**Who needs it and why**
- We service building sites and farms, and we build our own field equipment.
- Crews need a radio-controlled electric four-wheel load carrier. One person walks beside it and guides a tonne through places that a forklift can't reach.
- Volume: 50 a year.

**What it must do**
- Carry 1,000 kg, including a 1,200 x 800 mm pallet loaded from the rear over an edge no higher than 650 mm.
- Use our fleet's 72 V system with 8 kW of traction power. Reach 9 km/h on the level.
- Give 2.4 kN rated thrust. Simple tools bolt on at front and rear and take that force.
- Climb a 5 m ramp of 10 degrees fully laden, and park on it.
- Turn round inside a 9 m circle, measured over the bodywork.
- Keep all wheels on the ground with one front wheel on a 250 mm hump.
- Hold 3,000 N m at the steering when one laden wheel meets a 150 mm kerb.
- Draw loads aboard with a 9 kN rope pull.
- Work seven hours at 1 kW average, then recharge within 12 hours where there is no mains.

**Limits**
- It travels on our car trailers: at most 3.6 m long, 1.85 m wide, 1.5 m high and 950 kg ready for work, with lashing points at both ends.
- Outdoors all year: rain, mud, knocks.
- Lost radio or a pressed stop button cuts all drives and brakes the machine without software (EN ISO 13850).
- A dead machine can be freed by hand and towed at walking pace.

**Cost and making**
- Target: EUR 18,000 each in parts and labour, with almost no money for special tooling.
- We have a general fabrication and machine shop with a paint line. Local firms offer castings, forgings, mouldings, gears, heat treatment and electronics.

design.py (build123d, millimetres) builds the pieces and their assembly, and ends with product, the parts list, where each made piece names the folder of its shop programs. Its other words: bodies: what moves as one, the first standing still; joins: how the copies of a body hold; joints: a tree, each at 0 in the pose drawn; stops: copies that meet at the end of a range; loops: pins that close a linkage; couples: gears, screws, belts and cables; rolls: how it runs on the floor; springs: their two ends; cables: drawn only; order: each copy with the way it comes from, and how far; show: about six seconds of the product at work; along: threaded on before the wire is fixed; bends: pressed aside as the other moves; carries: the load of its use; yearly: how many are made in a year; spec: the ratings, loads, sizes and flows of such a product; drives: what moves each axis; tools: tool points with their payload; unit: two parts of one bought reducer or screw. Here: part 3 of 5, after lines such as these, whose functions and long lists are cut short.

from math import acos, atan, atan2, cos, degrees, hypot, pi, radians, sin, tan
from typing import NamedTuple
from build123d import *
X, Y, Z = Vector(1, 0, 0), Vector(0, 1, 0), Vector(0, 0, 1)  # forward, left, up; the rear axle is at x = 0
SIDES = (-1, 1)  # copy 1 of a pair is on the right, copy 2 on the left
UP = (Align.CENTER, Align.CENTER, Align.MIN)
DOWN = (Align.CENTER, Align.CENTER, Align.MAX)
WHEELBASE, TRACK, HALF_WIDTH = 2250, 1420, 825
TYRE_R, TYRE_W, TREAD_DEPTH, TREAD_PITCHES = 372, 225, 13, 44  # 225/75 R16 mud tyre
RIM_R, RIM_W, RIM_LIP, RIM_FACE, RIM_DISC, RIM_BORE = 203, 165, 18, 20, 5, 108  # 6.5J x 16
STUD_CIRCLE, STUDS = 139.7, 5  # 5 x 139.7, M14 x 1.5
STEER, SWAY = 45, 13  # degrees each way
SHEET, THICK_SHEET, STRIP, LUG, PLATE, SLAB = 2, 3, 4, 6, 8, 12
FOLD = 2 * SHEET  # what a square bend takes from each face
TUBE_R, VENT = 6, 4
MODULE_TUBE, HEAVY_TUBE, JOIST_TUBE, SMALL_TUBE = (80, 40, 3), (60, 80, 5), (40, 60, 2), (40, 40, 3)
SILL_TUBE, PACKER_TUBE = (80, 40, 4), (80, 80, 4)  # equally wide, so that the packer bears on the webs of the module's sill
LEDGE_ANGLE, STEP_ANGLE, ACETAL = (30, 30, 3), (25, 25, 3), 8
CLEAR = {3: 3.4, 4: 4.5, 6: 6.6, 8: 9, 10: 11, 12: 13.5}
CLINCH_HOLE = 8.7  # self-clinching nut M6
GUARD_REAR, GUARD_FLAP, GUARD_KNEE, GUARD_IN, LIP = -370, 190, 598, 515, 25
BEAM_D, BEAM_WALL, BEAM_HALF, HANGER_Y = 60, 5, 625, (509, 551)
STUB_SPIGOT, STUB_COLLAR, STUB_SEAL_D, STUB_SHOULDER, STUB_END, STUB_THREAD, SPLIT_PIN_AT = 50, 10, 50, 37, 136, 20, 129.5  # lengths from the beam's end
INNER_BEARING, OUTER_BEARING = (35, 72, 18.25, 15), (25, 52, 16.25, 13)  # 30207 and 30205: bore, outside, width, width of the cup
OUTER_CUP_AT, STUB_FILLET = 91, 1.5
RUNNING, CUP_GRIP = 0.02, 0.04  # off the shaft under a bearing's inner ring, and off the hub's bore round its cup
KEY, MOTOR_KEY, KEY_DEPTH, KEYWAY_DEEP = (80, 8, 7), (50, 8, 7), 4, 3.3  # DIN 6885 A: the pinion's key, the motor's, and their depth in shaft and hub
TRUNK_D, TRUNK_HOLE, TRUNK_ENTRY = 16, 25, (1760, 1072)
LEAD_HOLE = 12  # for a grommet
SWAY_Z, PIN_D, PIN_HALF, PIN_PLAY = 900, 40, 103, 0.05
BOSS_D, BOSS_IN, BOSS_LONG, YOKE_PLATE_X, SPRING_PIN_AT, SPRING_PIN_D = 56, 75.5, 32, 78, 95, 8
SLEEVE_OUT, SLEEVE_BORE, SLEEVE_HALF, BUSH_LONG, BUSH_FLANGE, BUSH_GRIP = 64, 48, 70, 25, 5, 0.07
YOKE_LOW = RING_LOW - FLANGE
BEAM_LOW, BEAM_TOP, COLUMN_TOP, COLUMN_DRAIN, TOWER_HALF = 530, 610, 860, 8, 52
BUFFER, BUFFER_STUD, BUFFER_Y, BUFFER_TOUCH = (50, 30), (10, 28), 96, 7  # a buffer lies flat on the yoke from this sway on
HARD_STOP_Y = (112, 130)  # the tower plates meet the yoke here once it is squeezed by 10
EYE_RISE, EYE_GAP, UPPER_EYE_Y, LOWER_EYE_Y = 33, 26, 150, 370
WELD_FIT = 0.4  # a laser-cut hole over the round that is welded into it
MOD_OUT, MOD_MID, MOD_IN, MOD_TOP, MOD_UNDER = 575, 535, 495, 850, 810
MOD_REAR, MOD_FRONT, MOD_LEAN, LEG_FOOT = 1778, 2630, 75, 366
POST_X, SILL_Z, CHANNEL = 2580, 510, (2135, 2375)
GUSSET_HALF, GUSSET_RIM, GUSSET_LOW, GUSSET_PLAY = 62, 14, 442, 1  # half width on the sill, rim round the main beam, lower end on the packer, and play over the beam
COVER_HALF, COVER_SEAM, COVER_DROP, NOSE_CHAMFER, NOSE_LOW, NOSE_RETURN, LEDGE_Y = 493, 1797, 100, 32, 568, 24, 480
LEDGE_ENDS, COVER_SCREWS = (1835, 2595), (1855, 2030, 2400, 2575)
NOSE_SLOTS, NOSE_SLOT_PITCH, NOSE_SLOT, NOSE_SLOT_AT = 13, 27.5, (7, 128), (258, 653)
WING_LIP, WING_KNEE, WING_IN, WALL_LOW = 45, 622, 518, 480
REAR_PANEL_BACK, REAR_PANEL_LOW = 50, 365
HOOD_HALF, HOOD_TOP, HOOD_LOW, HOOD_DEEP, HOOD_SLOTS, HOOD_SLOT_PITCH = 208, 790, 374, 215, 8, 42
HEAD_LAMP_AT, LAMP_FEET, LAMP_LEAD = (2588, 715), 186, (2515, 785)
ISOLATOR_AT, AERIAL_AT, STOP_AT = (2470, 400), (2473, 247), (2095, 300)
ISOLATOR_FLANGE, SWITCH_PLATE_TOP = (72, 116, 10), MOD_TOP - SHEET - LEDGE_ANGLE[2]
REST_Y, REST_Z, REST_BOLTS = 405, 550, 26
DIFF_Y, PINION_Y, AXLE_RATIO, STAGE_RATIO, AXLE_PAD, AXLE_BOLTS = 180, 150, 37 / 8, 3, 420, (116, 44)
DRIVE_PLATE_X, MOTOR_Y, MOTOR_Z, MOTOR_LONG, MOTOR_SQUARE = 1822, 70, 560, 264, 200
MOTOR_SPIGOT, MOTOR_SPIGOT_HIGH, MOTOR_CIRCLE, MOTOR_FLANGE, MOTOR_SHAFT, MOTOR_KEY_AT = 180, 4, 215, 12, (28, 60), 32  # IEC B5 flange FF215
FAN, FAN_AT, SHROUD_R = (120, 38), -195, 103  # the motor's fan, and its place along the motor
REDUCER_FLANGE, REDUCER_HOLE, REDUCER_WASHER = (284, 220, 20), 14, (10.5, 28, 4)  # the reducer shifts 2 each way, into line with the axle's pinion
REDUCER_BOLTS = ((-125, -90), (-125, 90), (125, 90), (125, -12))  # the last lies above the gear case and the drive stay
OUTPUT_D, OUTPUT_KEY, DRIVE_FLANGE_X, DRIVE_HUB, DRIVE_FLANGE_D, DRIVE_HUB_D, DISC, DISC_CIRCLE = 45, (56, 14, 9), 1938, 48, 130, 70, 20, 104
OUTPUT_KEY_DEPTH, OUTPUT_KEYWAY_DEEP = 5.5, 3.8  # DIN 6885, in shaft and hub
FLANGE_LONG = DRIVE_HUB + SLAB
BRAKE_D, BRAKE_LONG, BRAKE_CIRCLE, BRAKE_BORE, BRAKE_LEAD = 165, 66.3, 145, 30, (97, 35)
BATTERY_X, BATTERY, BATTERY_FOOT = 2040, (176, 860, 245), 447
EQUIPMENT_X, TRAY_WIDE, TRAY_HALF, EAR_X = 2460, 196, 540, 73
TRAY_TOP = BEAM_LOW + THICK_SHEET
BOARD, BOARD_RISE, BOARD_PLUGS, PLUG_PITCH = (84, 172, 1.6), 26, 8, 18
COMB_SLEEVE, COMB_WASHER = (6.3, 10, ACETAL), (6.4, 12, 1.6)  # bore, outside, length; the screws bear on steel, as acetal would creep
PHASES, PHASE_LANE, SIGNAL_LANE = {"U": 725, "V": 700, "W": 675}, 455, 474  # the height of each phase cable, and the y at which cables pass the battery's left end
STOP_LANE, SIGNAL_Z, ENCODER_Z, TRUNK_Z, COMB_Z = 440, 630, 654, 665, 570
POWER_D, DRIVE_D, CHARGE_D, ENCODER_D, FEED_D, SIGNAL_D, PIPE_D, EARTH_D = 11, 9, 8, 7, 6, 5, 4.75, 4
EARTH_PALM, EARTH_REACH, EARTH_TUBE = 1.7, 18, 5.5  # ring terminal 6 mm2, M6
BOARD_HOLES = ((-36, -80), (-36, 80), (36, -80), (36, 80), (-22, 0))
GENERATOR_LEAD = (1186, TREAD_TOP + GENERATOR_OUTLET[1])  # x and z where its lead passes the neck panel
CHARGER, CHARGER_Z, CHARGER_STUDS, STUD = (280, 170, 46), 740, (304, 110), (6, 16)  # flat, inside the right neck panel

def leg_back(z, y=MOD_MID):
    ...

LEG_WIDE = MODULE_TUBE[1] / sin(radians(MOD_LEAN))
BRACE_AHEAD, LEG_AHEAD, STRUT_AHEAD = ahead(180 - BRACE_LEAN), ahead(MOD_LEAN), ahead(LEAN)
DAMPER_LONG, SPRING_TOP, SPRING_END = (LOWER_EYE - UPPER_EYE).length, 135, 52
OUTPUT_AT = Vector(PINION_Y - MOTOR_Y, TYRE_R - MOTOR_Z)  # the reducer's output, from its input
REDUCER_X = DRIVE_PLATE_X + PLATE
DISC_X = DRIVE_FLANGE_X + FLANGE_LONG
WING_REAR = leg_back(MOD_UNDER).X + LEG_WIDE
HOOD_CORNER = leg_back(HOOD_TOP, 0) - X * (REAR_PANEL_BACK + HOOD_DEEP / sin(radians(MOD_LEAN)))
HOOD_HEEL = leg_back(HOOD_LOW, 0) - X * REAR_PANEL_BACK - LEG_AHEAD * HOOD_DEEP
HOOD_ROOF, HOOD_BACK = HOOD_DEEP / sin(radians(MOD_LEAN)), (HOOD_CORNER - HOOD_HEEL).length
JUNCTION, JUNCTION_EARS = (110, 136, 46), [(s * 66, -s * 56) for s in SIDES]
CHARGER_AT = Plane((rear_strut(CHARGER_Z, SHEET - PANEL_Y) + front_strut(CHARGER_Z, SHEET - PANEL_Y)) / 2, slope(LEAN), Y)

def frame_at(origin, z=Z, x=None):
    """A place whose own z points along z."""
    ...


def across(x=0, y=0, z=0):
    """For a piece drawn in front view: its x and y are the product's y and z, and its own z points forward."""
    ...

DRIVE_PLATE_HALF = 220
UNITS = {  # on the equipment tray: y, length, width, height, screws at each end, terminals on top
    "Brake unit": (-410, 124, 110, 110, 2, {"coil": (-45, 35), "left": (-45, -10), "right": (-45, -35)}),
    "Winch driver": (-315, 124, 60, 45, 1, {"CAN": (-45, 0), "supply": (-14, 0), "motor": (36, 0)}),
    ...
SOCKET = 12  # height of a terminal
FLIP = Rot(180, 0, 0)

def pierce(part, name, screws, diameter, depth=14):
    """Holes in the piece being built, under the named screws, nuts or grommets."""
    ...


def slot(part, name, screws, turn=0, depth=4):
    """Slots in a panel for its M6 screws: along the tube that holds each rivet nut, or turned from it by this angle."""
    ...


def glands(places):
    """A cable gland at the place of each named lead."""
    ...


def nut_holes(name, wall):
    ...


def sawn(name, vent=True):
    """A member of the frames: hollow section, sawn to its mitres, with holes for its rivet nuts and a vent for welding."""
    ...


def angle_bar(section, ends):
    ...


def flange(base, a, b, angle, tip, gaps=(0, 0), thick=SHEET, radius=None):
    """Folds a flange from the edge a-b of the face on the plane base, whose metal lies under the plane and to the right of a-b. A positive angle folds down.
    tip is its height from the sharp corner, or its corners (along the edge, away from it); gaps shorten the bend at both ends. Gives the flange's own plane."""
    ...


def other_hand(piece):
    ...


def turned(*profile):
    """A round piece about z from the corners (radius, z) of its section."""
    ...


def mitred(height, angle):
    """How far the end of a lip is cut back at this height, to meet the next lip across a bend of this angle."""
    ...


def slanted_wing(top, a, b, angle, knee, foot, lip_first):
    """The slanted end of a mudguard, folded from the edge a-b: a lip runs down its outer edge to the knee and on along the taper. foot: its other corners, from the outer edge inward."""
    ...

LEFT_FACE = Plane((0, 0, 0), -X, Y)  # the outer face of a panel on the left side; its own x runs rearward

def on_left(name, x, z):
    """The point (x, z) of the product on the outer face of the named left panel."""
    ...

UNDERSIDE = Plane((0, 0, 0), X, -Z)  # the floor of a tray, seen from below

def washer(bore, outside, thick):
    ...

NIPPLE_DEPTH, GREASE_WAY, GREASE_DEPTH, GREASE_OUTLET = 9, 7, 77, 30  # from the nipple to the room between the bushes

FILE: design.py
def make_sway_pin():
    with BuildPart() as pin:
        Cylinder((PIN_D - PIN_PLAY) / 2, 2 * PIN_HALF)
        chamfer(pin.edges().filter_by(GeomType.CIRCLE), 1)
        with Locations(frame_at((0, 0, -SPRING_PIN_AT), X)):
            Cylinder(SPRING_PIN_D / 2, PIN_D + 2, mode=Mode.SUBTRACT)
        with Locations((0, 0, PIN_HALF)):
            Hole(4, NIPPLE_DEPTH)
            Hole(GREASE_WAY / 2, GREASE_DEPTH)
        with Locations(frame_at((0, 0, GREASE_OUTLET), X)):
            Cylinder(2, PIN_D + 2, mode=Mode.SUBTRACT)
    return pin.part


def make_spring_pin():
    with BuildPart() as pin:
        Cylinder((SPRING_PIN_D + 0.08) / 2, BOSS_D - 1)
        chamfer(pin.edges().filter_by(GeomType.CIRCLE), 0.6)
        Hole(2.5)
    return pin.part


def make_grease_nipple():
    with BuildPart() as nipple:
        turned((0, -5.5), (3.4, -5.5), (4, -4.9), (4, 0), (3, 0), (3, 3), (2.45, 4.4), (2.45, 5.8), (3.25, 6.8), (3.25, 7.9), (1.6, 10.5), (0, 10.5))
        with BuildSketch():
            RegularPolygon(4.5, 6, major_radius=False)
        extrude(amount=3)
    return nipple.part


def make_lug():
    """Carries a damper's eye; four hang from the yoke and four stand on the main beam."""
    with BuildPart() as lug:
        with BuildSketch() as outline:
            Polygon((-26, EYE_RISE), (-16, -19), (19, -19), (19, 10), (2, EYE_RISE), align=None)
            fillet(outline.vertices().filter_by_position(Axis.Y, -20, 11), 15)
            Circle(5.25, mode=Mode.SUBTRACT)
        extrude(amount=LUG)
    return lug.part


def make_tower_plate():
    """Carries the sleeve, and runs down the column and over the main beam's web, so that it takes the pull of the wheels. Its two horns are the steel stops behind the buffers."""
    horn = [(y, (YOKE_LOW - SWAY_Z - y * sin(radians(SWAY))) / cos(radians(SWAY))) for y in HARD_STOP_Y[::-1]]
    half = [(TOWER_HALF, BEAM_LOW + 2 * TUBE_R - SWAY_Z), (TOWER_HALF, -125), (HARD_STOP_Y[1], -25), *horn, (HARD_STOP_Y[0] - 12, 12)]
    with BuildPart() as plate:
        with BuildSketch() as outline:
            Polygon(*half, *[(-y, z) for y, z in half[::-1]], align=None)
            fillet(outline.vertices().filter_by_position(Axis.Y, -SWAY_Z, -100), 20)
            Circle(SLEEVE_OUT / 2 + 7)
            Circle((SLEEVE_OUT + WELD_FIT) / 2, mode=Mode.SUBTRACT)
        extrude(amount=PLATE)
    return plate.part


def make_sway_sleeve():
    with BuildPart() as sleeve:
        Cylinder(SLEEVE_OUT / 2, 2 * SLEEVE_HALF)
        Hole(SLEEVE_BORE / 2)
        chamfer(sleeve.edges().filter_by(GeomType.CIRCLE), 1)
    return sleeve.part


def make_sway_bush():
    with BuildPart() as bush:
        turned((PIN_D / 2 + 0.02, -BUSH_LONG), (SLEEVE_BORE / 2 - 0.5, -BUSH_LONG), ((SLEEVE_BORE + BUSH_GRIP) / 2, 2 - BUSH_LONG), ((SLEEVE_BORE + BUSH_GRIP) / 2, 0), (29, 0), (29, BUSH_FLANGE), (PIN_D / 2 + 0.02, BUSH_FLANGE))
    return bush.part


def make_buffer_pad():
    with BuildPart() as pad:
        with BuildSketch():
            Rectangle(HEAVY_TUBE[0], BUFFER[0])
            Circle(BUFFER_STUD[0] / 2, mode=Mode.SUBTRACT)
        extrude(amount=PLATE)
    return pad.part


def make_buffer():
    with BuildPart() as buffer:
        Cylinder(BUFFER[0] / 2, BUFFER[1], align=UP)
        Cylinder(BUFFER_STUD[0] / 2, BUFFER_STUD[1], align=DOWN)
    return buffer.part


def damper_eye(z, way):
    """An eye about x at z, on a neck that points along z by way."""
    with Locations(across(0, 0, z)):
        Cylinder(16, EYE_GAP - 0.6)
    with Locations((0, 0, z + way * 23)):
        Cylinder(11, 24)
    with Locations(across(0, 0, z)):
        Cylinder(5.1, EYE_GAP, mode=Mode.SUBTRACT)


def make_damper_body():
    with BuildPart() as body:
        turned((0, 33), (22, 33), (27, 39), (27, SPRING_TOP), (16, SPRING_TOP), (16, 228), (6.05, 228), (6.05, 110), (0, 110))
        damper_eye(0, 1)
    return body.part


def make_damper_rod():
    seat = DAMPER_LONG - SPRING_END
    with BuildPart() as rod:
        turned((0, 145), (6, 145), (6, seat - 12), (15, seat - 12), (15, seat), (28, seat), (28, seat + 6), (11, seat + 18), (0, seat + 18))
        damper_eye(DAMPER_LONG, -1)
    return rod.part


def make_damper_spring():
    wire, high = 8, DAMPER_LONG - SPRING_END - SPRING_TOP
    with BuildPart() as spring:
        with BuildLine() as coil:
            Helix((high - wire) / 9, high - wire, 23, (0, 0, wire / 2))
        with BuildSketch(Plane(coil.line @ 0, z_dir=coil.line % 0)):
            Circle(wire / 2)
        sweep(path=coil.line, is_frenet=True)
    return spring.part


# ---------------------------------------------------------------- frame of the drive module: S355 tube and plate, MIG welded
def make_module_rail():
    return sawn("Module rail", vent=False)


def make_module_leg():
    return sawn("Module leg", vent=False)


def make_module_sill():
    return sawn("Module sill", vent=False)


def make_module_post():
    return sawn("Module post", vent=False)


def make_nose_member():
    return sawn("Nose member")


def make_upper_member():
    return sawn("Upper member")


def make_drive_stay():
    return sawn("Drive stay", vent=False)


def make_main_beam():
    return sawn("Main beam", vent=False)


def make_beam_gusset():
    """A collar on the inner face of sill and packer: it keeps the main beam square where the wheels' torque enters it. Its bead round the beam lies on the sill's side, clear of the cable comb."""
    wide, deep, _ = HEAVY_TUBE
    narrow = wide / 2 + GUSSET_RIM
    half = [(narrow, GUSSET_LOW - BEAM_LOW), (GUSSET_HALF, -SILL_TUBE[1]), (GUSSET_HALF, GUSSET_RIM), (narrow, deep + GUSSET_RIM)]
    with BuildPart() as gusset:
        with BuildSketch() as outline:
            Polygon(*half, *[(-x, z) for x, z in half[::-1]], align=None)
            fillet(outline.vertices(), 10)
            RectangleRounded(wide + GUSSET_PLAY, deep + GUSSET_PLAY, TUBE_R, align=(Align.CENTER, Align.MIN), mode=Mode.SUBTRACT)  # the beam rests on the window's lower edge
        extrude(amount=LUG)
    return gusset.part


def make_column():
    with BuildPart() as column:
        add(sawn("Column", vent=False))
        with Locations((COLUMN_DRAIN + TUBE_R, 0, -HEAVY_TUBE[1] / 2)):
            Cylinder(COLUMN_DRAIN / 2, 2 * HEAVY_TUBE[2] + 2, mode=Mode.SUBTRACT)
    return column.part


def make_column_cap():  # keeps the rain out
    with BuildPart() as cap:
        with BuildSketch():
            RectangleRounded(HEAVY_TUBE[0] - 2 * THICK_SHEET, HEAVY_TUBE[1] - 2 * THICK_SHEET, TUBE_R - THICK_SHEET)
        extrude(amount=THICK_SHEET)
    return cap.part


def make_axle_packer():
    return sawn("Axle packer")


def make_front_horn():
    return sawn("Front horn")


def make_axle_seat():
    with BuildPart() as seat:
        with BuildSketch():
            RectangleRounded(AXLE_BOLTS[0] + 40, PACKER_TUBE[0] + 16, 10)
            with GridLocations(*AXLE_BOLTS, 2, 2):
                Circle(6, mode=Mode.SUBTRACT)
        extrude(amount=SLAB)
    return seat.part


def make_drive_plate():
    """Carries the reducer; the motor's flange reaches the reducer through its window."""
    left, right, top = DRIVE_PLATE_HALF - MOTOR_Y, -DRIVE_PLATE_HALF - MOTOR_Y, MOD_TOP - 14 - MOTOR_Z
    edge, window = REDUCER_FLANGE[1] / 2 + 18, MOTOR_SQUARE + REDUCER_HOLE - 8
    with BuildPart() as plate:
        with BuildSketch() as outline:
            Polygon((right, -80), (-left, -edge), (left, -edge), (left, edge), (70, top), (-70, top), (right, -20), align=None)
            fillet(outline.vertices(), 12)
            RectangleRounded(window, window, 26, mode=Mode.SUBTRACT)
            with Locations(*REDUCER_BOLTS):
                Circle(REDUCER_HOLE / 2, mode=Mode.SUBTRACT)
            with Locations((0, 185), (-185, -10)):
                Circle(40, mode=Mode.SUBTRACT)
        extrude(amount=PLATE)
    return plate.part


def make_rail_cap():
    with BuildPart() as cap:
        with BuildSketch():
            RectangleRounded(MODULE_TUBE[0], 78, TUBE_R, align=(Align.CENTER, Align.MAX))
        extrude(amount=THICK_SHEET)
        pierce(cap, "Rail cap", ["Cap bolt"], CLEAR[6])
    return cap.part


def make_ledge():  # carries the covers
    with BuildPart() as ledge:
        angle_bar(LEDGE_ANGLE, LEDGE_ENDS)
        nut_holes("Ledge", LEDGE_ANGLE[2])
    return ledge.part


def make_switch_plate():
    """Holds isolator and receiver, so that the front cover lifts off without a cable being undone."""
    aerial = Vector(AERIAL_AT) - Vector(ISOLATOR_AT)
    root = MOD_IN - LEDGE_ANGLE[2] - ISOLATOR_AT[1]
    with BuildPart() as plate:
        with BuildSketch() as outline:
            Polygon((65, root), (-45, root), (-45, -40), (aerial.X - 28, aerial.Y - 28), (aerial.X + 28, aerial.Y - 28), (65, -40), align=None)
            fillet(outline.vertices().group_by(Axis.Y)[0], 12)
            Circle(31, mode=Mode.SUBTRACT)
            with Locations(aerial):
                Circle(6.25, mode=Mode.SUBTRACT)
        extrude(amount=LUG)
        pierce(plate, "Switch plate", ["Isolator screw"], 6, 20)
    return plate.part


def make_panel_strip():
    with BuildPart() as strip:
        with BuildSketch():
            with Locations((-8, 0)):
                RectangleRounded(56, 400, 4)
        extrude(amount=THICK_SHEET)
        nut_holes("Panel strip", THICK_SHEET)
    return strip.part


def channel(name, rim):
    """A tray that lies across the module's sills, with both long edges turned up."""
    with BuildPart() as tray:
        with BuildSketch(UNDERSIDE):
            Rectangle(TRAY_WIDE, 2 * TRAY_HALF)
        extrude(amount=-THICK_SHEET)
        for s in SIDES:
            flange(UNDERSIDE, (s * TRAY_WIDE / 2, s * TRAY_HALF), (s * TRAY_WIDE / 2, -s * TRAY_HALF), 90, rim, thick=THICK_SHEET, radius=6)
        nut_holes(name, THICK_SHEET)
    return tray.part


def make_battery_tray():
    return channel("Battery tray", 40)


def make_equipment_tray():
    return channel("Equipment tray", 24)


# ---------------------------------------------------------------- panels of the drive module
def make_left_front_mudguard():
    rear, front, out, inner, wall = WING_REAR - WHEELBASE, MOD_FRONT - WHEELBASE, HALF_WIDTH - MOD_OUT, WING_IN - MOD_OUT, 2 * SHEET
    post, nose = POST_X - WHEELBASE, MOD_IN + 4 - MOD_OUT
    down = lambda z: (MOD_UNDER - z) / sin(radians(MOD_LEAN))
    with BuildPart() as guard:
        with BuildSketch():
            Polygon((rear, inner), (post - 26, inner), (post - 26, wall), (post + 26, wall), (post + 26, nose), (front, nose), (front, out), (rear, out), align=None)
            with Locations((HEAD_LAMP_AT[0] - WHEELBASE, HEAD_LAMP_AT[1] - MOD_OUT)):
                Circle(LEAD_HOLE / 2, mode=Mode.SUBTRACT)
        extrude(amount=-SHEET)
        flange(Plane.XY, (rear, out), (front, out), 90, [(mitred(LIP, MOD_LEAN), LIP), (front - rear - FOLD - 1, LIP)], (mitred(FOLD + 1, MOD_LEAN), FOLD + 1))
        flange(Plane.XY, (front, out), (front, nose), 90, WING_LIP, (FOLD, 0))
        slanted_wing(Plane.XY, (rear, inner), (rear, out), MOD_LEAN, down(WING_KNEE), [(out - 30, down(450)), (out - wall, down(450)), (out - wall, down(545)), (out - inner, down(545))], False)
        slot(guard, "Left front mudguard", ["Front mudguard screw"])
        pierce(guard, "Left front mudguard", ["Head lamp screw"], CLEAR[6], 4)
        pierce(guard, "Left front mudguard", ["Cap bolt"], CLINCH_HOLE, 7)
    return guard.part


def make_right_front_mudguard():
    return other_hand(make_left_front_mudguard())


def make_left_front_wall():
    at = lambda x, z: on_left("Left front wall", x, z)
    rear, top, front = (lambda z: at(leg_back(z).X + LEG_WIDE + 2 * SHEET, z)), MOD_UNDER - 7, POST_X + 25
    with BuildPart() as wall:
        with BuildSketch(LEFT_FACE):
            Polygon(at(front, top), rear(top), rear(WALL_LOW + 35), at(1790, WALL_LOW), at(front, WALL_LOW), align=None)
            with Locations(at(*LAMP_LEAD)):
                Circle(LEAD_HOLE / 2, mode=Mode.SUBTRACT)
        extrude(amount=-SHEET, dir=Y)
        flange(LEFT_FACE, at(front, WALL_LOW), at(front, top), 90, MOD_OUT + SHEET - MOD_IN - 2, (62, 6))
        slot(wall, "Left front wall", ["Front wall screw"])
    return wall.part


def make_right_front_wall():
    return other_hand(make_left_front_wall())


DROP_GAP = COVER_HALF - MOD_IN + LEDGE_ANGLE[0] + 4  # the covers' flanges pass between the ledges


def make_top_cover():
    with BuildPart() as cover:
        with BuildSketch():
            Rectangle(CHANNEL[0] - COVER_SEAM, 2 * COVER_HALF, align=(Align.MAX, Align.CENTER))
            with Locations((STOP_AT[0] - CHANNEL[0], STOP_AT[1])):
                Circle(22.3 / 2, mode=Mode.SUBTRACT)  # 22 mm panel switch
        extrude(amount=-SHEET)
        flange(Plane.XY, (0, COVER_HALF), (0, -COVER_HALF), 90, COVER_DROP / 2, (DROP_GAP, DROP_GAP))
        slot(cover, "Top cover", ["Top cover screw"])
    return cover.part


def make_front_cover():
    long, wide = MOD_FRONT - NOSE_CHAMFER - CHANNEL[1], 2 * COVER_HALF
    slant, high = hypot(NOSE_CHAMFER, NOSE_CHAMFER), MOD_TOP - NOSE_CHAMFER - NOSE_LOW
    with BuildPart() as cover:
        with BuildSketch():
            Rectangle(long, wide, align=(Align.MIN, Align.CENTER))
            with Locations((-CHANNEL[1], 0)):
                with Locations(ISOLATOR_AT):
                    RectangleRounded(ISOLATOR_FLANGE[0] + 4, ISOLATOR_FLANGE[1] + 4, 16, mode=Mode.SUBTRACT)
                with Locations(AERIAL_AT):
                    Circle(12, mode=Mode.SUBTRACT)
        extrude(amount=-SHEET)
        flange(Plane.XY, (0, -COVER_HALF), (0, COVER_HALF), 90, COVER_DROP, (DROP_GAP, DROP_GAP))
        corner = flange(Plane.XY, (long, COVER_HALF), (long, -COVER_HALF), 45, slant)
        nose = flange(corner, (0, slant), (wide, slant), 45, high)
        with BuildSketch(nose):
            with Locations((COVER_HALF - NOSE_SLOT_AT[0], MOD_TOP - NOSE_CHAMFER - NOSE_SLOT_AT[1])), GridLocations(NOSE_SLOT_PITCH, 0, NOSE_SLOTS, 1):
                RectangleRounded(*NOSE_SLOT, 1.5)
        extrude(amount=-SHEET, mode=Mode.SUBTRACT)
        with BuildSketch(flange(nose, (0, high), (wide, high), 90, LIP, (FOLD + 1, FOLD + 1))):
            with Locations((COVER_HALF - NOSE_SLOT_AT[0], (LIP + FOLD) / 2)), GridLocations(NOSE_SLOT_PITCH, 0, NOSE_SLOTS, 1):
                RectangleRounded(NOSE_SLOT[0], LIP / 2, 1.5)
        extrude(amount=-SHEET, mode=Mode.SUBTRACT)
        flange(nose, (0, 8), (0, high), 90, NOSE_RETURN, (20, LIP + 4))
        flange(nose, (wide, high), (wide, 8), 90, NOSE_RETURN, (LIP + 4, 20))
        slot(cover, "Front cover", ["Front cover screw"])
    return cover.part


def make_cover_rest():
    """The front cover's lower edge stands on two of these."""
    half, top = REST_BOLTS / 2 + 10, NOSE_LOW - REST_Z
    with BuildPart() as rest:
        with BuildSketch():
            Polygon((-half, -12), (half, -12), (half, top), (-half, top), align=None)
            with GridLocations(REST_BOLTS, 0, 2, 1):
                Circle(CLEAR[6] / 2, mode=Mode.SUBTRACT)
        extrude(amount=THICK_SHEET)
        flange(UNDERSIDE, (half, -top), (-half, -top), 90, 22, thick=THICK_SHEET)
    return rest.part


def make_rear_panel():
    """Closes the module behind its legs; the motor passes through it into the hood, and its fan draws air through the hood's slots."""
    half, high = MOD_IN + SHEET, (MOD_TOP - REAR_PANEL_LOW) / sin(radians(MOD_LEAN))
    deep, down = REAR_PANEL_BACK * sin(radians(MOD_LEAN)) - 1, lambda z: (z - MOD_TOP) / sin(radians(MOD_LEAN))
    with BuildPart() as panel:
        with BuildSketch():
            Rectangle(2 * half, high, align=(Align.CENTER, Align.MAX))
            with Locations((-MOTOR_Y + 40, down(580))):
                RectangleRounded(330, 300, 30, mode=Mode.SUBTRACT)
        extrude(amount=-SHEET)
        flange(Plane.XY, (-half, 0), (half, 0), MOD_LEAN, COVER_SEAM - 2 - MOD_REAR + REAR_PANEL_BACK, (FOLD + 1, FOLD + 1))
        flange(Plane.XY, (half, 0), (half, -high), 90, [(-9, deep), (high, deep)], (FOLD + 1, 0))
        flange(Plane.XY, (-half, -high), (-half, 0), 90, [(0, deep), (high + 9, deep)], (0, FOLD + 1))
        slot(panel, "Rear panel", ["Rear panel screw"])
    return panel.part


def make_hood():
    """Roof, back and floor of the motor's hood, stitch-welded to the rear panel."""
    wide = 2 * HOOD_HALF
    with BuildPart() as hood:
        with BuildSketch():
            Rectangle(wide, HOOD_BACK, align=(Align.CENTER, Align.MAX))
        extrude(amount=-SHEET)
        roof_long = HOOD_ROOF - SHEET / tan(radians(MOD_LEAN))
        for a, b, angle, long in (((-HOOD_HALF, 0), (HOOD_HALF, 0), MOD_LEAN, roof_long), ((HOOD_HALF, -HOOD_BACK), (-HOOD_HALF, -HOOD_BACK), 90, HOOD_DEEP)):
            face = flange(Plane.XY, a, b, angle, long, (FOLD, FOLD))
            flange(face, (0, 8), (0, long), 90, 26, (22, 22))
            flange(face, (wide, long), (wide, 8), 90, 26, (22, 22))
        pierce(hood, "Hood", ["Hood screw"], CLINCH_HOLE, 6)
    return hood.part


def make_hood_side():
    flat = lambda v: (v.X - HOOD_CORNER.X, v.Z - HOOD_TOP)
    with BuildPart() as side:
        with BuildSketch() as outline:
            Polygon((0, 0), flat(HOOD_HEEL), flat(HOOD_HEEL + LEG_AHEAD * (HOOD_DEEP - 1)), (HOOD_ROOF - 1, 0), align=None)
            fillet(outline.vertices(), 4)
            with Locations(*[(106 - drop / tan(radians(MOD_LEAN)), -drop) for drop in [58 + k * HOOD_SLOT_PITCH for k in range(HOOD_SLOTS)]]):
                RectangleRounded(114, 20, 2, mode=Mode.SUBTRACT)
        extrude(amount=SHEET)
        pierce(side, "Hood side", ["Hood screw"], CLEAR[6])
    return side.part

# ---------------------------------------------------------------- wheels and rear hubs; z points outward from the wheel's middle
def make_tyre():
    half, bead, floor = TYRE_W / 2, RIM_W / 2, TYRE_R - TREAD_DEPTH
    outside = [(RIM_R, bead), (RIM_R + RIM_LIP + 1, bead), (RIM_R + RIM_LIP + 8, bead + 12)]
    step = 360 / TREAD_PITCHES
    with BuildPart() as shoulder:
        with BuildSketch(Plane.XZ):
            Polygon((floor - 6, 52), (TYRE_R, 52), (TYRE_R, 66), (TYRE_R - 4, 92), (TYRE_R - 14, 104), (326, half), (312, half - 1), (312, half - 12), (floor - 12, 85), align=None)
        revolve(axis=Axis.Z, revolution_arc=step * 0.66)
    with BuildPart() as block:
        with BuildSketch(Plane.YZ.offset(floor - 5)):
            Polygon((-24, -4), (-2, 2), (8, -2), (26, 32), (12, 44), (-2, 40), (-6, 22), align=None)
        extrude(amount=TREAD_DEPTH + 4)
    with BuildPart() as tyre:
        with BuildSketch(Plane.XZ):
            with BuildLine():
                Polyline((floor - 12, 0), (floor - 14, 72), (310, half - 14), (270, half - 14), (RIM_R + 22, bead - 12), (RIM_R, bead - 16), *outside)
                ThreePointArc(outside[-1], (292, half - 2), (floor - 10, half - 14))
                Polyline((floor - 10, half - 14), (floor - 2, 86), (floor, 40), (floor, 0))
                mirror(about=Plane.XZ)
            make_face()
        revolve(axis=Axis.Z)
        add([Rot(0, 0, step * k) * side * lug.part for k in range(TREAD_PITCHES) for side in (Rot(0, 0, 0), Rot(0, 0, step * 0.5) * FLIP) for lug in (shoulder, block)])
    return tyre.part


def make_rim():
    half, well, face = RIM_W / 2, RIM_R - 20, RIM_FACE + RIM_DISC
    with BuildPart() as rim:
        turned((RIM_R + RIM_LIP, half + 12), (RIM_R + RIM_LIP, half), (RIM_R, half), (RIM_R, half - 22), (well + 8, half - 30), (well + 6, half - 44), (well, half - 52), (well, -20), (RIM_R, -45), (RIM_R, -half), (RIM_R + RIM_LIP, -half),
               (RIM_R + RIM_LIP, -half - 12), (RIM_R + RIM_LIP - 4, -half - 12), (RIM_R + RIM_LIP - 6, -half - 4), (RIM_R - 4, -half - 4), (RIM_R - 4, -46), (well - 4, -21), (well - 4, half - 51), (well + 2, half - 42), (well + 4, half - 28),
               (RIM_R - 4, half - 20), (RIM_R - 4, half + 4), (RIM_R + RIM_LIP - 6, half + 4), (RIM_R + RIM_LIP - 4, half + 12))
        turned((RIM_BORE / 2, RIM_FACE), (94, RIM_FACE), (110, 46), (120, 46), (well - 8, 16), (well - 8, 4), (well - 3, 4), (well - 3, 19), (122, 51), (107, 51), (91, face), (RIM_BORE / 2, face))
        with PolarLocations(STUD_CIRCLE / 2, STUDS):
            Hole(7.5)
        with BuildSketch():
            with PolarLocations(148, 10, 18):
                SlotOverall(54, 32, rotation=90)
        extrude(amount=60, mode=Mode.SUBTRACT)
    return rim.part


def make_wheel_nut():
    with BuildPart() as nut:
        with BuildSketch():
            RegularPolygon(11, 6, major_radius=False)
        extrude(amount=16)
        Cone(11, 9, 20, align=UP)
        Hole(7)
    return nut.part


STUD_END = 46


def wheel_studs():
    with Locations((0, 0, RIM_FACE)), PolarLocations(STUD_CIRCLE / 2, STUDS):
        Cylinder(7, STUD_END - RIM_FACE, align=UP)


HUB_SHIFT = BEAM_HALF - TRACK / 2  # from the stub axle's z to the wheel's
HUB_NOSE = 33


def make_rear_hub():
    inner, outer = STUB_SHOULDER + INNER_BEARING[2] + HUB_SHIFT, OUTER_CUP_AT + HUB_SHIFT
    back, large, small = STUB_SHOULDER - 11 + HUB_SHIFT, (INNER_BEARING[1] - CUP_GRIP) / 2, (OUTER_BEARING[1] - CUP_GRIP) / 2
    with BuildPart() as hub:
        turned((large, back + 1), (large + 1, back), (44, back), (44, -20), (36, -6), (46, 8), (88, 8), (88, RIM_FACE), (RIM_BORE / 2 - 0.2, RIM_FACE), (RIM_BORE / 2 - 0.2, RIM_FACE + 6), (34, RIM_FACE + 8), (33, HUB_NOSE),
               (small + 1, HUB_NOSE), (small, HUB_NOSE - 1), (small, outer), (22.5, outer), (22.5, -8), (31.5, inner + 8), (31.5, inner), (large, inner))
        wheel_studs()
    return hub.part


def make_hub_cap():
    seat = OUTER_BEARING[1] / 2
    with BuildPart() as cap:
        turned((seat - 1.5, HUB_NOSE - 12), (seat - 0.5, HUB_NOSE - 12), (seat + 0.02, HUB_NOSE - 11), (seat + 0.02, HUB_NOSE), (29, HUB_NOSE), (29, HUB_NOSE + 3), (27, HUB_NOSE + 4), (26.5, 56), (21, 62), (0, 64), (0, 62.5),
               (20.4, 60.5), (seat - 1.5, 55))
    return cap.part


def make_hub_seal():
    with BuildPart() as seal:
        turned((STUB_SEAL_D / 2, 0), (INNER_BEARING[1] / 2, 0), (INNER_BEARING[1] / 2, 8), (33, 8), (33, 2.5), (29, 2.5), (28, 7), (STUB_SEAL_D / 2, 7))
    return seal.part


def bearing_cup(bore, outside, width, cup):
    with BuildPart() as ring:
        turned((outside * 0.41, 0), (outside / 2, 0), (outside / 2, cup), (outside * 0.46, cup))
    return ring.part


def bearing_cone(bore, outside, width, cup):
    """The inner ring with its rollers"""
    with BuildPart() as ring:
        turned((bore / 2, 1.25), (outside * (0.41 + 0.05 * 1.25 / cup) - 0.03, 1.25), (outside * 0.46 - 0.03, cup), (outside * 0.37, cup), (outside * 0.36, width), (bore / 2 + STUB_FILLET, width), (bore / 2, width - STUB_FILLET))
    return ring.part


def make_castle_nut():
    with BuildPart() as nut:
        with BuildSketch():
            RegularPolygon(15, 6, major_radius=False)
        extrude(amount=16)
        Cylinder(14, 22, align=UP)
        with Locations((0, 0, 16)), PolarLocations(0, 3, 0, 180):
            Box(40, 4.5, 7, align=UP, mode=Mode.SUBTRACT)
        Hole(STUB_THREAD / 2)
    return nut.part


def make_split_pin():
    with BuildPart() as pin:
        with Locations((0, 0, -3)):
            Cylinder(1.85, 37)
        with Locations((0, 0, 17.5)):
            Sphere(3.2)
    return pin.part


# ---------------------------------------------------------------- drive line
def along_y(*profile, mode=Mode.ADD):
    """A round feature about y from the corners (radius, y) of its section."""
    with BuildSketch() as section:
        Polygon(*profile, align=None)
    revolve(section.sketch.faces(), Axis.Y, mode=mode)


NOSE_END = DISC_X + DISC + SLAB + 6 - WHEELBASE
CALLIPER_PORT = Vector(122, TRACK / 2 - 77, 42)  # the left one's union for the brake pipe


def make_axle_housing():
    """Off-road axle with its differential left of centre, spring pads, spindles and brake callipers."""
    end, pad = TRACK / 2, AXLE_PAD - TYRE_R
    with BuildPart() as housing:
        along_y((0, -end - 72), (29, -end - 72), (29, 50 - end), (38, 50 - end), (38, DIFF_Y - 150), (47, DIFF_Y - 150), (47, DIFF_Y - 105), (110, DIFF_Y - 45), (110, DIFF_Y + 40), (47, DIFF_Y + 105), (47, DIFF_Y + 150), (38, DIFF_Y + 150),
                (38, end - 50), (29, end - 50), (29, end + 72), (0, end + 72))
        with Locations(across(0, DIFF_Y, 0)):
            Cylinder(104, 78, align=UP)
            with Locations((0, 0, 78)):
                Cylinder(114, 10, align=UP)
                with Locations((0, 0, 10)):
                    Cone(92, 76, 26, align=UP)
                    with PolarLocations(103, 10, 18):
                        Cylinder(6.5, 6, align=UP)
                with Locations((0, 0, 36)):
                    Cone(76, 40, 12, align=UP)
        with Locations(*[across(0, DIFF_Y + s * 128, 0) for s in SIDES]):  # a cast boss on each side of the cover, with its plug
            Box(44, 76, 56, align=UP)
            with Locations((0, 8, 56)):
                Cylinder(18, 8, align=UP)
                Cylinder(7, 8, align=UP, mode=Mode.SUBTRACT)
        with Locations(across(NOSE_END, PINION_Y, 0)):
            Cylinder(40, -NOSE_END - 60, align=UP)
        for s in SIDES:
            with Locations((0, s * MOD_MID, pad)):
                Box(AXLE_BOLTS[0] + 40, 80, 15, align=DOWN)
                with GridLocations(*AXLE_BOLTS, 2, 2):
                    Hole(CLEAR[12] / 2, 15)
            with Locations((70, s * (end - 58), 0)):
                Box(110, 12, 70)
            with Locations((122, s * (end - 36), 0)):
                Box(60, 62, 120)
            with Locations(frame_at((CALLIPER_PORT.X, s * CALLIPER_PORT.Y, CALLIPER_PORT.Z), Y * s)):
                Cylinder(6.5, SOCKET, align=UP)
            with Locations((110, s * (end - 33), 0)):
                Box(56, 20, 122, mode=Mode.SUBTRACT)  # the disc runs here
        along_y((0, -end - 72), (16, -end - 72), (16, 60 - end), (32, 60 - end), (32, DIFF_Y - 90), (25.05, DIFF_Y - 90), (25.05, DIFF_Y - 70), (58, DIFF_Y - 70), (100, DIFF_Y - 40), (100, DIFF_Y + 34), (58, DIFF_Y + 70), (25.05, DIFF_Y + 70),
                (25.05, DIFF_Y + 90), (32, DIFF_Y + 90), (32, end - 60), (16, end - 60), (16, end + 72), (0, end + 72), mode=Mode.SUBTRACT)
        with Locations(across(NOSE_END, PINION_Y, 0)):
            Cylinder(21.05, -NOSE_END - 58, align=UP, mode=Mode.SUBTRACT)
    return housing.part


BEVEL = (62, 92)  # the bevel pair's face, from its apex


def make_crown_wheel():  # with the differential's case
    inner, outer = [(r, PINION_Y + r / AXLE_RATIO) for r in BEVEL]
    with BuildPart() as wheel:
        along_y((15.1, DIFF_Y - 88), (25, DIFF_Y - 88), (25, DIFF_Y - 69.8), (40, DIFF_Y - 69.8), (54, DIFF_Y - 45), (54, inner[1]), inner, outer, (BEVEL[1] + 3, DIFF_Y + 12), (54, DIFF_Y + 18), (40, DIFF_Y + 69.8), (25, DIFF_Y + 69.8), (25, DIFF_Y + 88), (15.1, DIFF_Y + 88))
    return wheel.part


def make_axle_pinion():  # with its flange
    apex = WHEELBASE - DISC_X - DISC
    with BuildPart() as pinion:
        turned((0, 0), (DRIVE_FLANGE_D / 2, 0), (DRIVE_FLANGE_D / 2, SLAB), (28, SLAB), (28, SLAB + 5.8), (21, SLAB + 5.8), (21, apex - BEVEL[1] - 10), (16, apex - BEVEL[1] - 10), (16, apex - BEVEL[1]),
               *[(r / AXLE_RATIO - 0.6, apex - r) for r in BEVEL[::-1]], (0, apex - BEVEL[0]))
        pierce(pinion, "Axle pinion", ["Coupling screw"], CLEAR[10])
    return pinion.part


def half_shaft(s):
    with BuildPart() as shaft:
        along_y((0, DIFF_Y + s * 10), (15, DIFF_Y + s * 10), (15, s * (TRACK / 2 + 87)), (0, s * (TRACK / 2 + 87)))
    return shaft.part


def make_front_hub():
    with BuildPart() as hub:
        turned((29.05, -49.8), (48, -49.8), (48, -41), (135, -41), (135, -25), (53, -25), (53, 8), (88, 8), (88, RIM_FACE), (53.8, RIM_FACE), (53.8, 74), (53, 87), (15, 87), (15, 72.2), (29.05, 72.2))
        wheel_studs()
    return hub.part


def make_freewheel_cap():
    """Uncouples the hub from its half-shaft for towing."""
    with BuildPart() as cap:
        turned((0, 87), (52, 87), (52, 91), (33, 93), (33, 134), (30, 142), (0, 145))
        with BuildSketch(Plane.XY.offset(124)):
            RegularPolygon(35, 6, major_radius=False, rotation=8)
        extrude(amount=12)
        with BuildSketch(Plane.XY.offset(91)):
            with PolarLocations(43.5, 6, 38):
                RegularPolygon(7, 6, major_radius=False)
        extrude(amount=8)
    return cap.part


GEAR_SMALL = OUTPUT_AT.length / 2 / (1 + STAGE_RATIO) - 0.3
GEAR_LARGE = OUTPUT_AT.length / 2 - GEAR_SMALL - 0.6
REDUCER_LONG = 98


def make_reducer():
    shafts = [Vector(), OUTPUT_AT / 2, OUTPUT_AT]
    with BuildPart() as case:
        with BuildSketch():
            SlotCenterPoint(OUTPUT_AT * 0.75, OUTPUT_AT, 2 * GEAR_LARGE + 22)
            Circle(62)
        extrude(amount=REDUCER_LONG)
        with BuildSketch():
            RectangleRounded(*REDUCER_FLANGE[:2], 18)
            with Locations(*REDUCER_BOLTS):
                Circle(5, mode=Mode.SUBTRACT)
        extrude(amount=REDUCER_FLANGE[2])
        Cylinder(MOTOR_SPIGOT / 2, MOTOR_SPIGOT_HIGH + 0.5, align=UP, mode=Mode.SUBTRACT)
        with BuildSketch(Plane.XY.offset(REDUCER_FLANGE[2])):
            SlotCenterPoint(OUTPUT_AT * 0.75, OUTPUT_AT, 2 * GEAR_LARGE + 6)
            Circle(40)
        extrude(amount=68, mode=Mode.SUBTRACT)
        for shaft, radius, low, high in zip(shafts, (22, 15, 25), (0, 8, 8), (94, 94, REDUCER_LONG)):
            with Locations(shaft + Z * low):
                Cylinder(radius + 0.05, high - low, align=UP, mode=Mode.SUBTRACT)
        with PolarLocations(MOTOR_CIRCLE / 2, 4, 45):
            Cylinder(6, 19, align=UP, mode=Mode.SUBTRACT)
    return case.part


def make_reducer_input():  # hollow for the motor's shaft
    with BuildPart() as shaft:
        turned((14, 5), (22, 5), (22, 20.2), (GEAR_SMALL, 20.2), (GEAR_SMALL, 50), (22, 50), (22, 93.8), (0, 93.8), (0, 64), (14, 64))
        with Locations((0, 0, 5)):
            Box(MOTOR_SHAFT[0] / 2 + KEYWAY_DEEP, MOTOR_KEY[1], 59, align=(Align.MIN, Align.CENTER, Align.MIN), mode=Mode.SUBTRACT)
    return shaft.part


def make_countershaft():
    with BuildPart() as shaft:
        turned((0, 8.2), (15, 8.2), (15, 21), (GEAR_LARGE, 21), (GEAR_LARGE, 49), (GEAR_SMALL, 49), (GEAR_SMALL, 87.8), (15, 87.8), (15, 93.8), (0, 93.8))
    return shaft.part


def make_reducer_output():
    shoulder, seat = DRIVE_FLANGE_X - REDUCER_X, (OUTPUT_D - RUNNING) / 2
    with BuildPart() as shaft:
        turned((0, 8.2), (25, 8.2), (25, 54), (GEAR_LARGE, 54), (GEAR_LARGE, 87.8), (25, 87.8), (25, shoulder), (seat, shoulder), (seat, shoulder + FLANGE_LONG - 1), (0, shoulder + FLANGE_LONG - 1))
        with BuildSketch(Plane((OUTPUT_D / 2 - OUTPUT_KEY_DEPTH, 0, shoulder + (FLANGE_LONG - 1) / 2), Z, X)):
            SlotOverall(*OUTPUT_KEY[:2])
        extrude(amount=OUTPUT_KEY[2], mode=Mode.SUBTRACT)
        with Locations((0, 0, shoulder + FLANGE_LONG - 1)):
            Hole(6, 28)
    return shaft.part


def make_drive_flange():
    with BuildPart() as hub:
        turned((OUTPUT_D / 2 + 1, 0), (DRIVE_HUB_D / 2 - 1, 0), (DRIVE_HUB_D / 2, 1), (DRIVE_HUB_D / 2, DRIVE_HUB), (DRIVE_FLANGE_D / 2, DRIVE_HUB), (DRIVE_FLANGE_D / 2, FLANGE_LONG), (OUTPUT_D / 2, FLANGE_LONG), (OUTPUT_D / 2, 1))
        Box(OUTPUT_D / 2 + OUTPUT_KEYWAY_DEEP, OUTPUT_KEY[1], FLANGE_LONG, align=(Align.MIN, Align.CENTER, Align.MIN), mode=Mode.SUBTRACT)  # keyway to DIN 6885
        with PolarLocations(DISC_CIRCLE / 2, 2):
            Hole(CLEAR[10] / 2)
    return hub.part


def make_flange_washer():  # draws the flange against the shaft's shoulder
    return washer(CLEAR[12], 56, LUG)


def make_coupling_disc():
    with BuildPart() as disc:
        Cylinder(68, DISC, align=UP)
        Hole(30)
        with PolarLocations(DISC_CIRCLE / 2, 4):
            Hole(5)
    return disc.part


TERMINAL_BOX = (-65, 55)  # its middle along the motor, and its half width
FAN_LEAD = ((-TERMINAL_BOX[1] - SOCKET, 140, TERMINAL_BOX[0]), (-SHROUD_R - FAN[1] / 2, FAN[0] / 2, FAN_AT))  # its two ends


def make_motor():
    with BuildPart() as motor:
        with BuildSketch():
            RectangleRounded(MOTOR_SQUARE, MOTOR_SQUARE, 22)
            with PolarLocations(MOTOR_CIRCLE / 2, 4, 45):
                Circle(CLEAR[12] / 2, mode=Mode.SUBTRACT)
        extrude(amount=-MOTOR_FLANGE)
        Cylinder((MOTOR_SPIGOT - RUNNING) / 2, MOTOR_SPIGOT_HIGH, align=UP)
        chamfer(motor.edges().group_by(Axis.Z)[-1], 0.5)
        Cylinder(86, MOTOR_LONG, align=DOWN)
        with BuildSketch(Plane.XY.offset(-30)):
            with Locations(*[Rot(0, 0, 90 * k + a) * Pos(90, 0) for k in range(4) for a in (-30, -18, -6, 6, 18, 30)]):
                Rectangle(20, 4)
        extrude(amount=50 - MOTOR_LONG)
        with Locations((0, 70, TERMINAL_BOX[0])):
            Box(2 * TERMINAL_BOX[1], 112, 76, align=(Align.CENTER, Align.MIN, Align.CENTER))
        with Locations(*[frame_at((TERMINAL_BOX[1], z - MOTOR_Z, TERMINAL_BOX[0]), X) for z in PHASES.values()], frame_at((TERMINAL_BOX[1], ENCODER_Z - MOTOR_Z, TERMINAL_BOX[0] - 22), X)):
            Cylinder(10, SOCKET, align=UP)
        with Locations(frame_at(FAN_LEAD[0], X)):
            Cylinder(6.5, SOCKET, align=UP)
        with Locations((0, 0, -45)):
            Cylinder(52.6, 172, align=DOWN, mode=Mode.SUBTRACT)
        Hole(17.55)
        pierce(motor, "Motor", ["Brake screw"], 8, 84)
    return motor.part


def make_motor_fan():
    """The shroud leads the fan's air forward along the motor's fins."""
    size, deep = FAN
    inlet, tail = Plane((-SHROUD_R - deep, 0, FAN_AT), Y, X), FAN_AT - size / 2 - 2
    with BuildPart() as fan:
        with BuildSketch(Plane.XY.offset(tail)):
            Circle(SHROUD_R + 1)
            with PolarLocations(MOTOR_CIRCLE / 2, 4, 45):  # the way to the flange's screws
                Circle(15, mode=Mode.SUBTRACT)
        extrude(amount=TERMINAL_BOX[0] - 42 - tail)
        with BuildSketch(inlet):
            RectangleRounded(size, size, 6)
        extrude(amount=deep + 24)
        with BuildSketch(inlet.offset(2)):
            Circle(size / 2 - 2)
        extrude(amount=deep + 24, mode=Mode.SUBTRACT)
        with BuildSketch(inlet):
            Circle(size / 2 - 2)
            with GridLocations(8, 0, 14, 1):
                Rectangle(1.5, size, mode=Mode.SUBTRACT)
        extrude(amount=2, mode=Mode.SUBTRACT)
        with BuildSketch(Plane.XY.offset(tail + 1)):
            Circle(SHROUD_R)
            with PolarLocations(MOTOR_CIRCLE / 2, 4, 45):
                Circle(16, mode=Mode.SUBTRACT)
        extrude(amount=-tail, mode=Mode.SUBTRACT)
        Hole(86)
    return fan.part


def make_motor_rotor():
    shaft, long = (MOTOR_SHAFT[0] - RUNNING) / 2, MOTOR_SHAFT[1]
    with BuildPart() as rotor:
        turned((0, -MOTOR_LONG - 32), (BRAKE_BORE / 2, -MOTOR_LONG - 32), (BRAKE_BORE / 2, -MOTOR_LONG), (17.5, -MOTOR_LONG), (17.5, -216.8), (52, -216.8), (52, -45.2), (17.5, -45.2), (17.5, 0), (shaft, 0), (shaft, long - 1),
               (shaft - 1, long), (0, long))
        with BuildSketch(Plane((MOTOR_SHAFT[0] / 2 - KEY_DEPTH, 0, MOTOR_KEY_AT), Z, X)):
            SlotOverall(*MOTOR_KEY[:2])
        extrude(amount=MOTOR_KEY[2], mode=Mode.SUBTRACT)
        with Locations((BRAKE_BORE / 2, 0, -MOTOR_LONG - 16)):
            Box(6, MOTOR_KEY[1], 25)  # the brake hub's key
    return rotor.part


def make_brake_body():  # with its armature plate
    with BuildPart() as brake:
        turned((24.5, 11.2), (BRAKE_D / 2, 11.2), (BRAKE_D / 2, BRAKE_LONG - 1.6), (BRAKE_D / 2 - 1.6, BRAKE_LONG), (24.5, BRAKE_LONG))
        with Locations(frame_at((BRAKE_LEAD[0], 0, BRAKE_LEAD[1]), X)):
            Cylinder(3, 18, align=DOWN)
        with PolarLocations(BRAKE_CIRCLE / 2, 3, 60):
            Cylinder(6.5, 12, align=UP)
            Hole(4.2)
    return brake.part


def make_brake_rotor():
    with BuildPart() as rotor:
        turned((BRAKE_BORE / 2, 0.1), (65, 0.1), (65, 11.1), (24, 11.1), (24, 30), (BRAKE_BORE / 2, 30))
        Box(BRAKE_BORE / 2 + KEYWAY_DEEP, MOTOR_KEY[1], 31, align=(Align.MIN, Align.CENTER, Align.MIN), mode=Mode.SUBTRACT)
    return rotor.part


# ---------------------------------------------------------------- electrics
BATTERY_TERMINALS = {"plus": (UNITS["Fuse holder"][0], 680), "minus": (255, 680), "CAN": (233, 655)}  # y and z on its front face


def make_battery():
    long, wide, high = BATTERY
    with BuildPart() as battery:
        Box(long, wide, high, align=UP)
        fillet(battery.edges().filter_by(Axis.Z), 10)
        with BuildSketch():
            RectangleRounded(long - 30, 2 * BATTERY_FOOT + 26, 8)
        extrude(amount=STRIP)
        pierce(battery, "Battery", ["Battery bolt"], CLEAR[6])
        with Locations((0, 0, high - 70)), GridLocations(0, wide, 1, 2):  # a recessed handle in each end
            Box(120, 70, 80, mode=Mode.SUBTRACT)
        with Locations(*[across(0, s * (wide / 2 - 8), high - 70) for s in SIDES]):
            Cylinder(7, long - 40)
        with Locations(*[across(long / 2, y, z - TRAY_TOP) for y, z in BATTERY_TERMINALS.values()]):
            Cylinder(9, SOCKET, align=UP)
    return battery.part


def foot_plate(width, count):
    """The foot of an electrical unit, with its screw holes."""
    with BuildSketch() as foot:
        RectangleRounded(2 * EAR_X + 20, width, 6)
        with GridLocations(2 * EAR_X, width - 30, 2, count):
            Circle(CLEAR[6] / 2, mode=Mode.SUBTRACT)
    extrude(foot.sketch, THICK_SHEET)


def cased(name):
    """A sealed unit on the equipment tray, with its terminals and glands on top"""
    _, long, width, high, count, terminals = UNITS[name]
    with BuildPart() as unit:
        foot_plate(width, count)
        with BuildSketch():
            RectangleRounded(long, width, min(8 + 22 * (long == width), width / 2 - 1))
        extrude(amount=high)
        glands({lead: Pos(*at, high) for lead, at in terminals.items()})
    return unit.part


def make_inverter():
    """Its two fans draw air through the front cover's slots, and blow it between the fins under the power stage."""
    long, fan, deep = UNITS["Inverter"][1], 60, 25
    with BuildPart() as inverter:
        add(cased("Inverter"))
        with Locations(*[across(long / 2, s * (fan / 2 + 4), THICK_SHEET + fan / 2) for s in SIDES]):
            Box(fan, fan, deep, align=UP)
            Cylinder(fan / 2 - 2, deep, align=UP, mode=Mode.SUBTRACT)
            Cylinder(12, deep - 2, align=UP)
            with GridLocations(7, 0, 7, 1):
                Box(4, fan - 12, long, align=DOWN, mode=Mode.SUBTRACT)
    return inverter.part


def make_brake_unit():
    """A spring drives its master cylinder, and so shuts both callipers, unless a gear motor has wound it back and a magnet holds it. For towing it is wound back by its hexagon."""
    high = UNITS["Brake unit"][3]
    with BuildPart() as unit:
        add(cased("Brake unit"))
        with Locations((20, -20, high)):  # the reservoir
            Cylinder(28, 45, align=UP)
            Cylinder(18, 57, align=UP)
        with BuildSketch(Plane.XY.offset(high)):
            with Locations((20, 32)):
                RegularPolygon(8, 6, major_radius=False)
        extrude(amount=14)
    return unit.part


CHARGER_GLAND_Z, MAINS_AT = 28, CHARGER_AT.to_local_coords(Vector(GENERATOR_LEAD[0], 0, GENERATOR_LEAD[1])).X
CHARGER_PORTS = {"mains": frame_at((MAINS_AT, CHARGER[1] / 2, CHARGER_GLAND_Z), Y), "earth": frame_at((MAINS_AT - 80, CHARGER[1] / 2, CHARGER_GLAND_Z), Y), "charger": across(CHARGER[0] / 2, 0, CHARGER_GLAND_Z)}


def make_charger():
    long, wide, deep = CHARGER
    with BuildPart() as charger:
        with BuildSketch():
            RectangleRounded(CHARGER_STUDS[0] + 20, CHARGER_STUDS[1] + 20, 6)
            with GridLocations(*CHARGER_STUDS, 2, 2):
                Circle(CLEAR[6] / 2, mode=Mode.SUBTRACT)
        extrude(amount=THICK_SHEET)
        with BuildSketch():
            RectangleRounded(long, wide, 8)
        extrude(amount=deep)
        with Locations((0, 0, deep)), GridLocations(0, 12, 1, 12):  # cooling fins
            Box(long, 7, 7, align=DOWN, mode=Mode.SUBTRACT)
        glands(CHARGER_PORTS)
    return charger.part


PLUG_Y = [(k - (BOARD_PLUGS - 1) / 2) * PLUG_PITCH for k in range(BOARD_PLUGS)]
GLAND_Z = BOARD_RISE + 6
BOARD_LEADS = {3: FEED_D, 7: FEED_D}  # the receiver's lead carries the stop circuit, and the converter's the whole supply


def make_control_box():
    _, long, width, high, count, _ = UNITS["Control box"]
    with BuildPart() as box:
        foot_plate(width, count)
        with BuildSketch():
            RectangleRounded(long, width, 6)
        extrude(amount=high)
        with BuildSketch(Plane.XY.offset(THICK_SHEET)):
            Rectangle(long - 6, width - 6)
            with GridLocations(long - 6, width - 6, 2, 2):
                Rectangle(20, 20, mode=Mode.SUBTRACT)
        extrude(amount=high, mode=Mode.SUBTRACT)
        with Locations(*BOARD_HOLES):
            Cylinder(3.5, BOARD_RISE, align=UP)
        with Locations(*[frame_at((-long / 2, y, GLAND_Z), -X) for y in PLUG_Y]):
            Cylinder(7, 5, align=UP)
            Cylinder((FEED_D + 0.5) / 2, 11, mode=Mode.SUBTRACT)
        pierce(box, "Control box", ["Board screw"], 3, 10)
        pierce(box, "Control box", ["Lid screw"], 4, 16)
    return box.part


def make_control_box_lid():
    _, long, width, _, _, _ = UNITS["Control box"]
    with BuildPart() as lid:
        with BuildSketch():
            RectangleRounded(long, width, 6)
        extrude(amount=THICK_SHEET)
        pierce(lid, "Control box lid", ["Lid screw"], CLEAR[4])
    return lid.part


def make_controller_board():
    with BuildPart() as board:
        with BuildSketch():
            Rectangle(*BOARD[:2])
            with Locations(*BOARD_HOLES):
                Circle(1.6, mode=Mode.SUBTRACT)
        extrude(amount=BOARD[2])
    return board.part


JUNCTION_PORTS = {name: frame_at((end * JUNCTION[0] / 2, y, JUNCTION[2] / 2), X * end)
                  for name, (end, y) in {"trunk": (1, -24), "supply": (1, 22), "CAN": (1, 52), "right lamp": (-1, -52), "charger": (-1, -26), "winch": (-1, 4), "left lamp": (-1, 30)}.items()}


def make_junction_box():
    with BuildPart() as box:
        with BuildSketch():
            with Locations(*JUNCTION_EARS):
                RectangleRounded(26, 20, 2)
                Circle(CLEAR[6] / 2, mode=Mode.SUBTRACT)
        extrude(amount=THICK_SHEET)
        Box(*JUNCTION, align=UP)
        glands(JUNCTION_PORTS)
    return box.part


def make_earth_lug():
    with BuildPart() as lug:
        with BuildSketch():
            SlotCenterPoint((3, 0), (0, 0), 10)
            Circle(3.2, mode=Mode.SUBTRACT)
        extrude(amount=EARTH_PALM)
        with Locations(across(EARTH_REACH, 0, EARTH_TUBE / 2)):
            Cylinder(EARTH_TUBE / 2, 11, align=DOWN)
        with Locations((9, 0, 0)):
            Box(6, 4, EARTH_PALM, align=UP)
    return lug.part


def make_cable_comb():
    """On the main beam; carries the motor's, brake's and stop button's cables past the battery."""
    low, high = STOP_LANE - 14 - PHASE_LANE, SIGNAL_LANE + 14 - PHASE_LANE
    with BuildPart() as comb:
        with BuildSketch() as outline:
            Polygon((low, -16), (high, -16), (high, ENCODER_Z + 12 - COMB_Z), (16, PHASES["U"] + 16 - COMB_Z), (-16, PHASES["U"] + 16 - COMB_Z), (low, SIGNAL_Z + 12 - COMB_Z), align=None)
            fillet(outline.vertices(), 6)
            with Locations((-PHASE_LANE, -COMB_Z)):
                with Locations(*[(PHASE_LANE, z) for z in PHASES.values()]):
                    Circle((POWER_D + 1) / 2, mode=Mode.SUBTRACT)
                with Locations((STOP_LANE, SIGNAL_Z), (SIGNAL_LANE, SIGNAL_Z)):
                    Circle((SIGNAL_D + 1) / 2, mode=Mode.SUBTRACT)
                with Locations((SIGNAL_LANE, ENCODER_Z)):
                    Circle((ENCODER_D + 1) / 2, mode=Mode.SUBTRACT)
        extrude(amount=ACETAL)
        pierce(comb, "Cable comb", ["Comb screw"], COMB_SLEEVE[1] + 0.5)
    return comb.part


def make_trunk_guide():
    """Holds the trunk cable where its free length to the ring begins."""
    rise = TRUNK_Z - COMB_Z
    with BuildPart() as guide:
        with BuildSketch():
            SlotCenterPoint((0, rise / 2), (0, rise), 2 * TRUNK_D)
            with Locations((0, rise)):
                Circle((TRUNK_D + 1) / 2, mode=Mode.SUBTRACT)
        extrude(amount=ACETAL)
        pierce(guide, "Trunk guide", ["Comb screw"], COMB_SLEEVE[1] + 0.5)
    return guide.part


ISOLATOR_DEEP, RECEIVER_DEEP = 50, 36
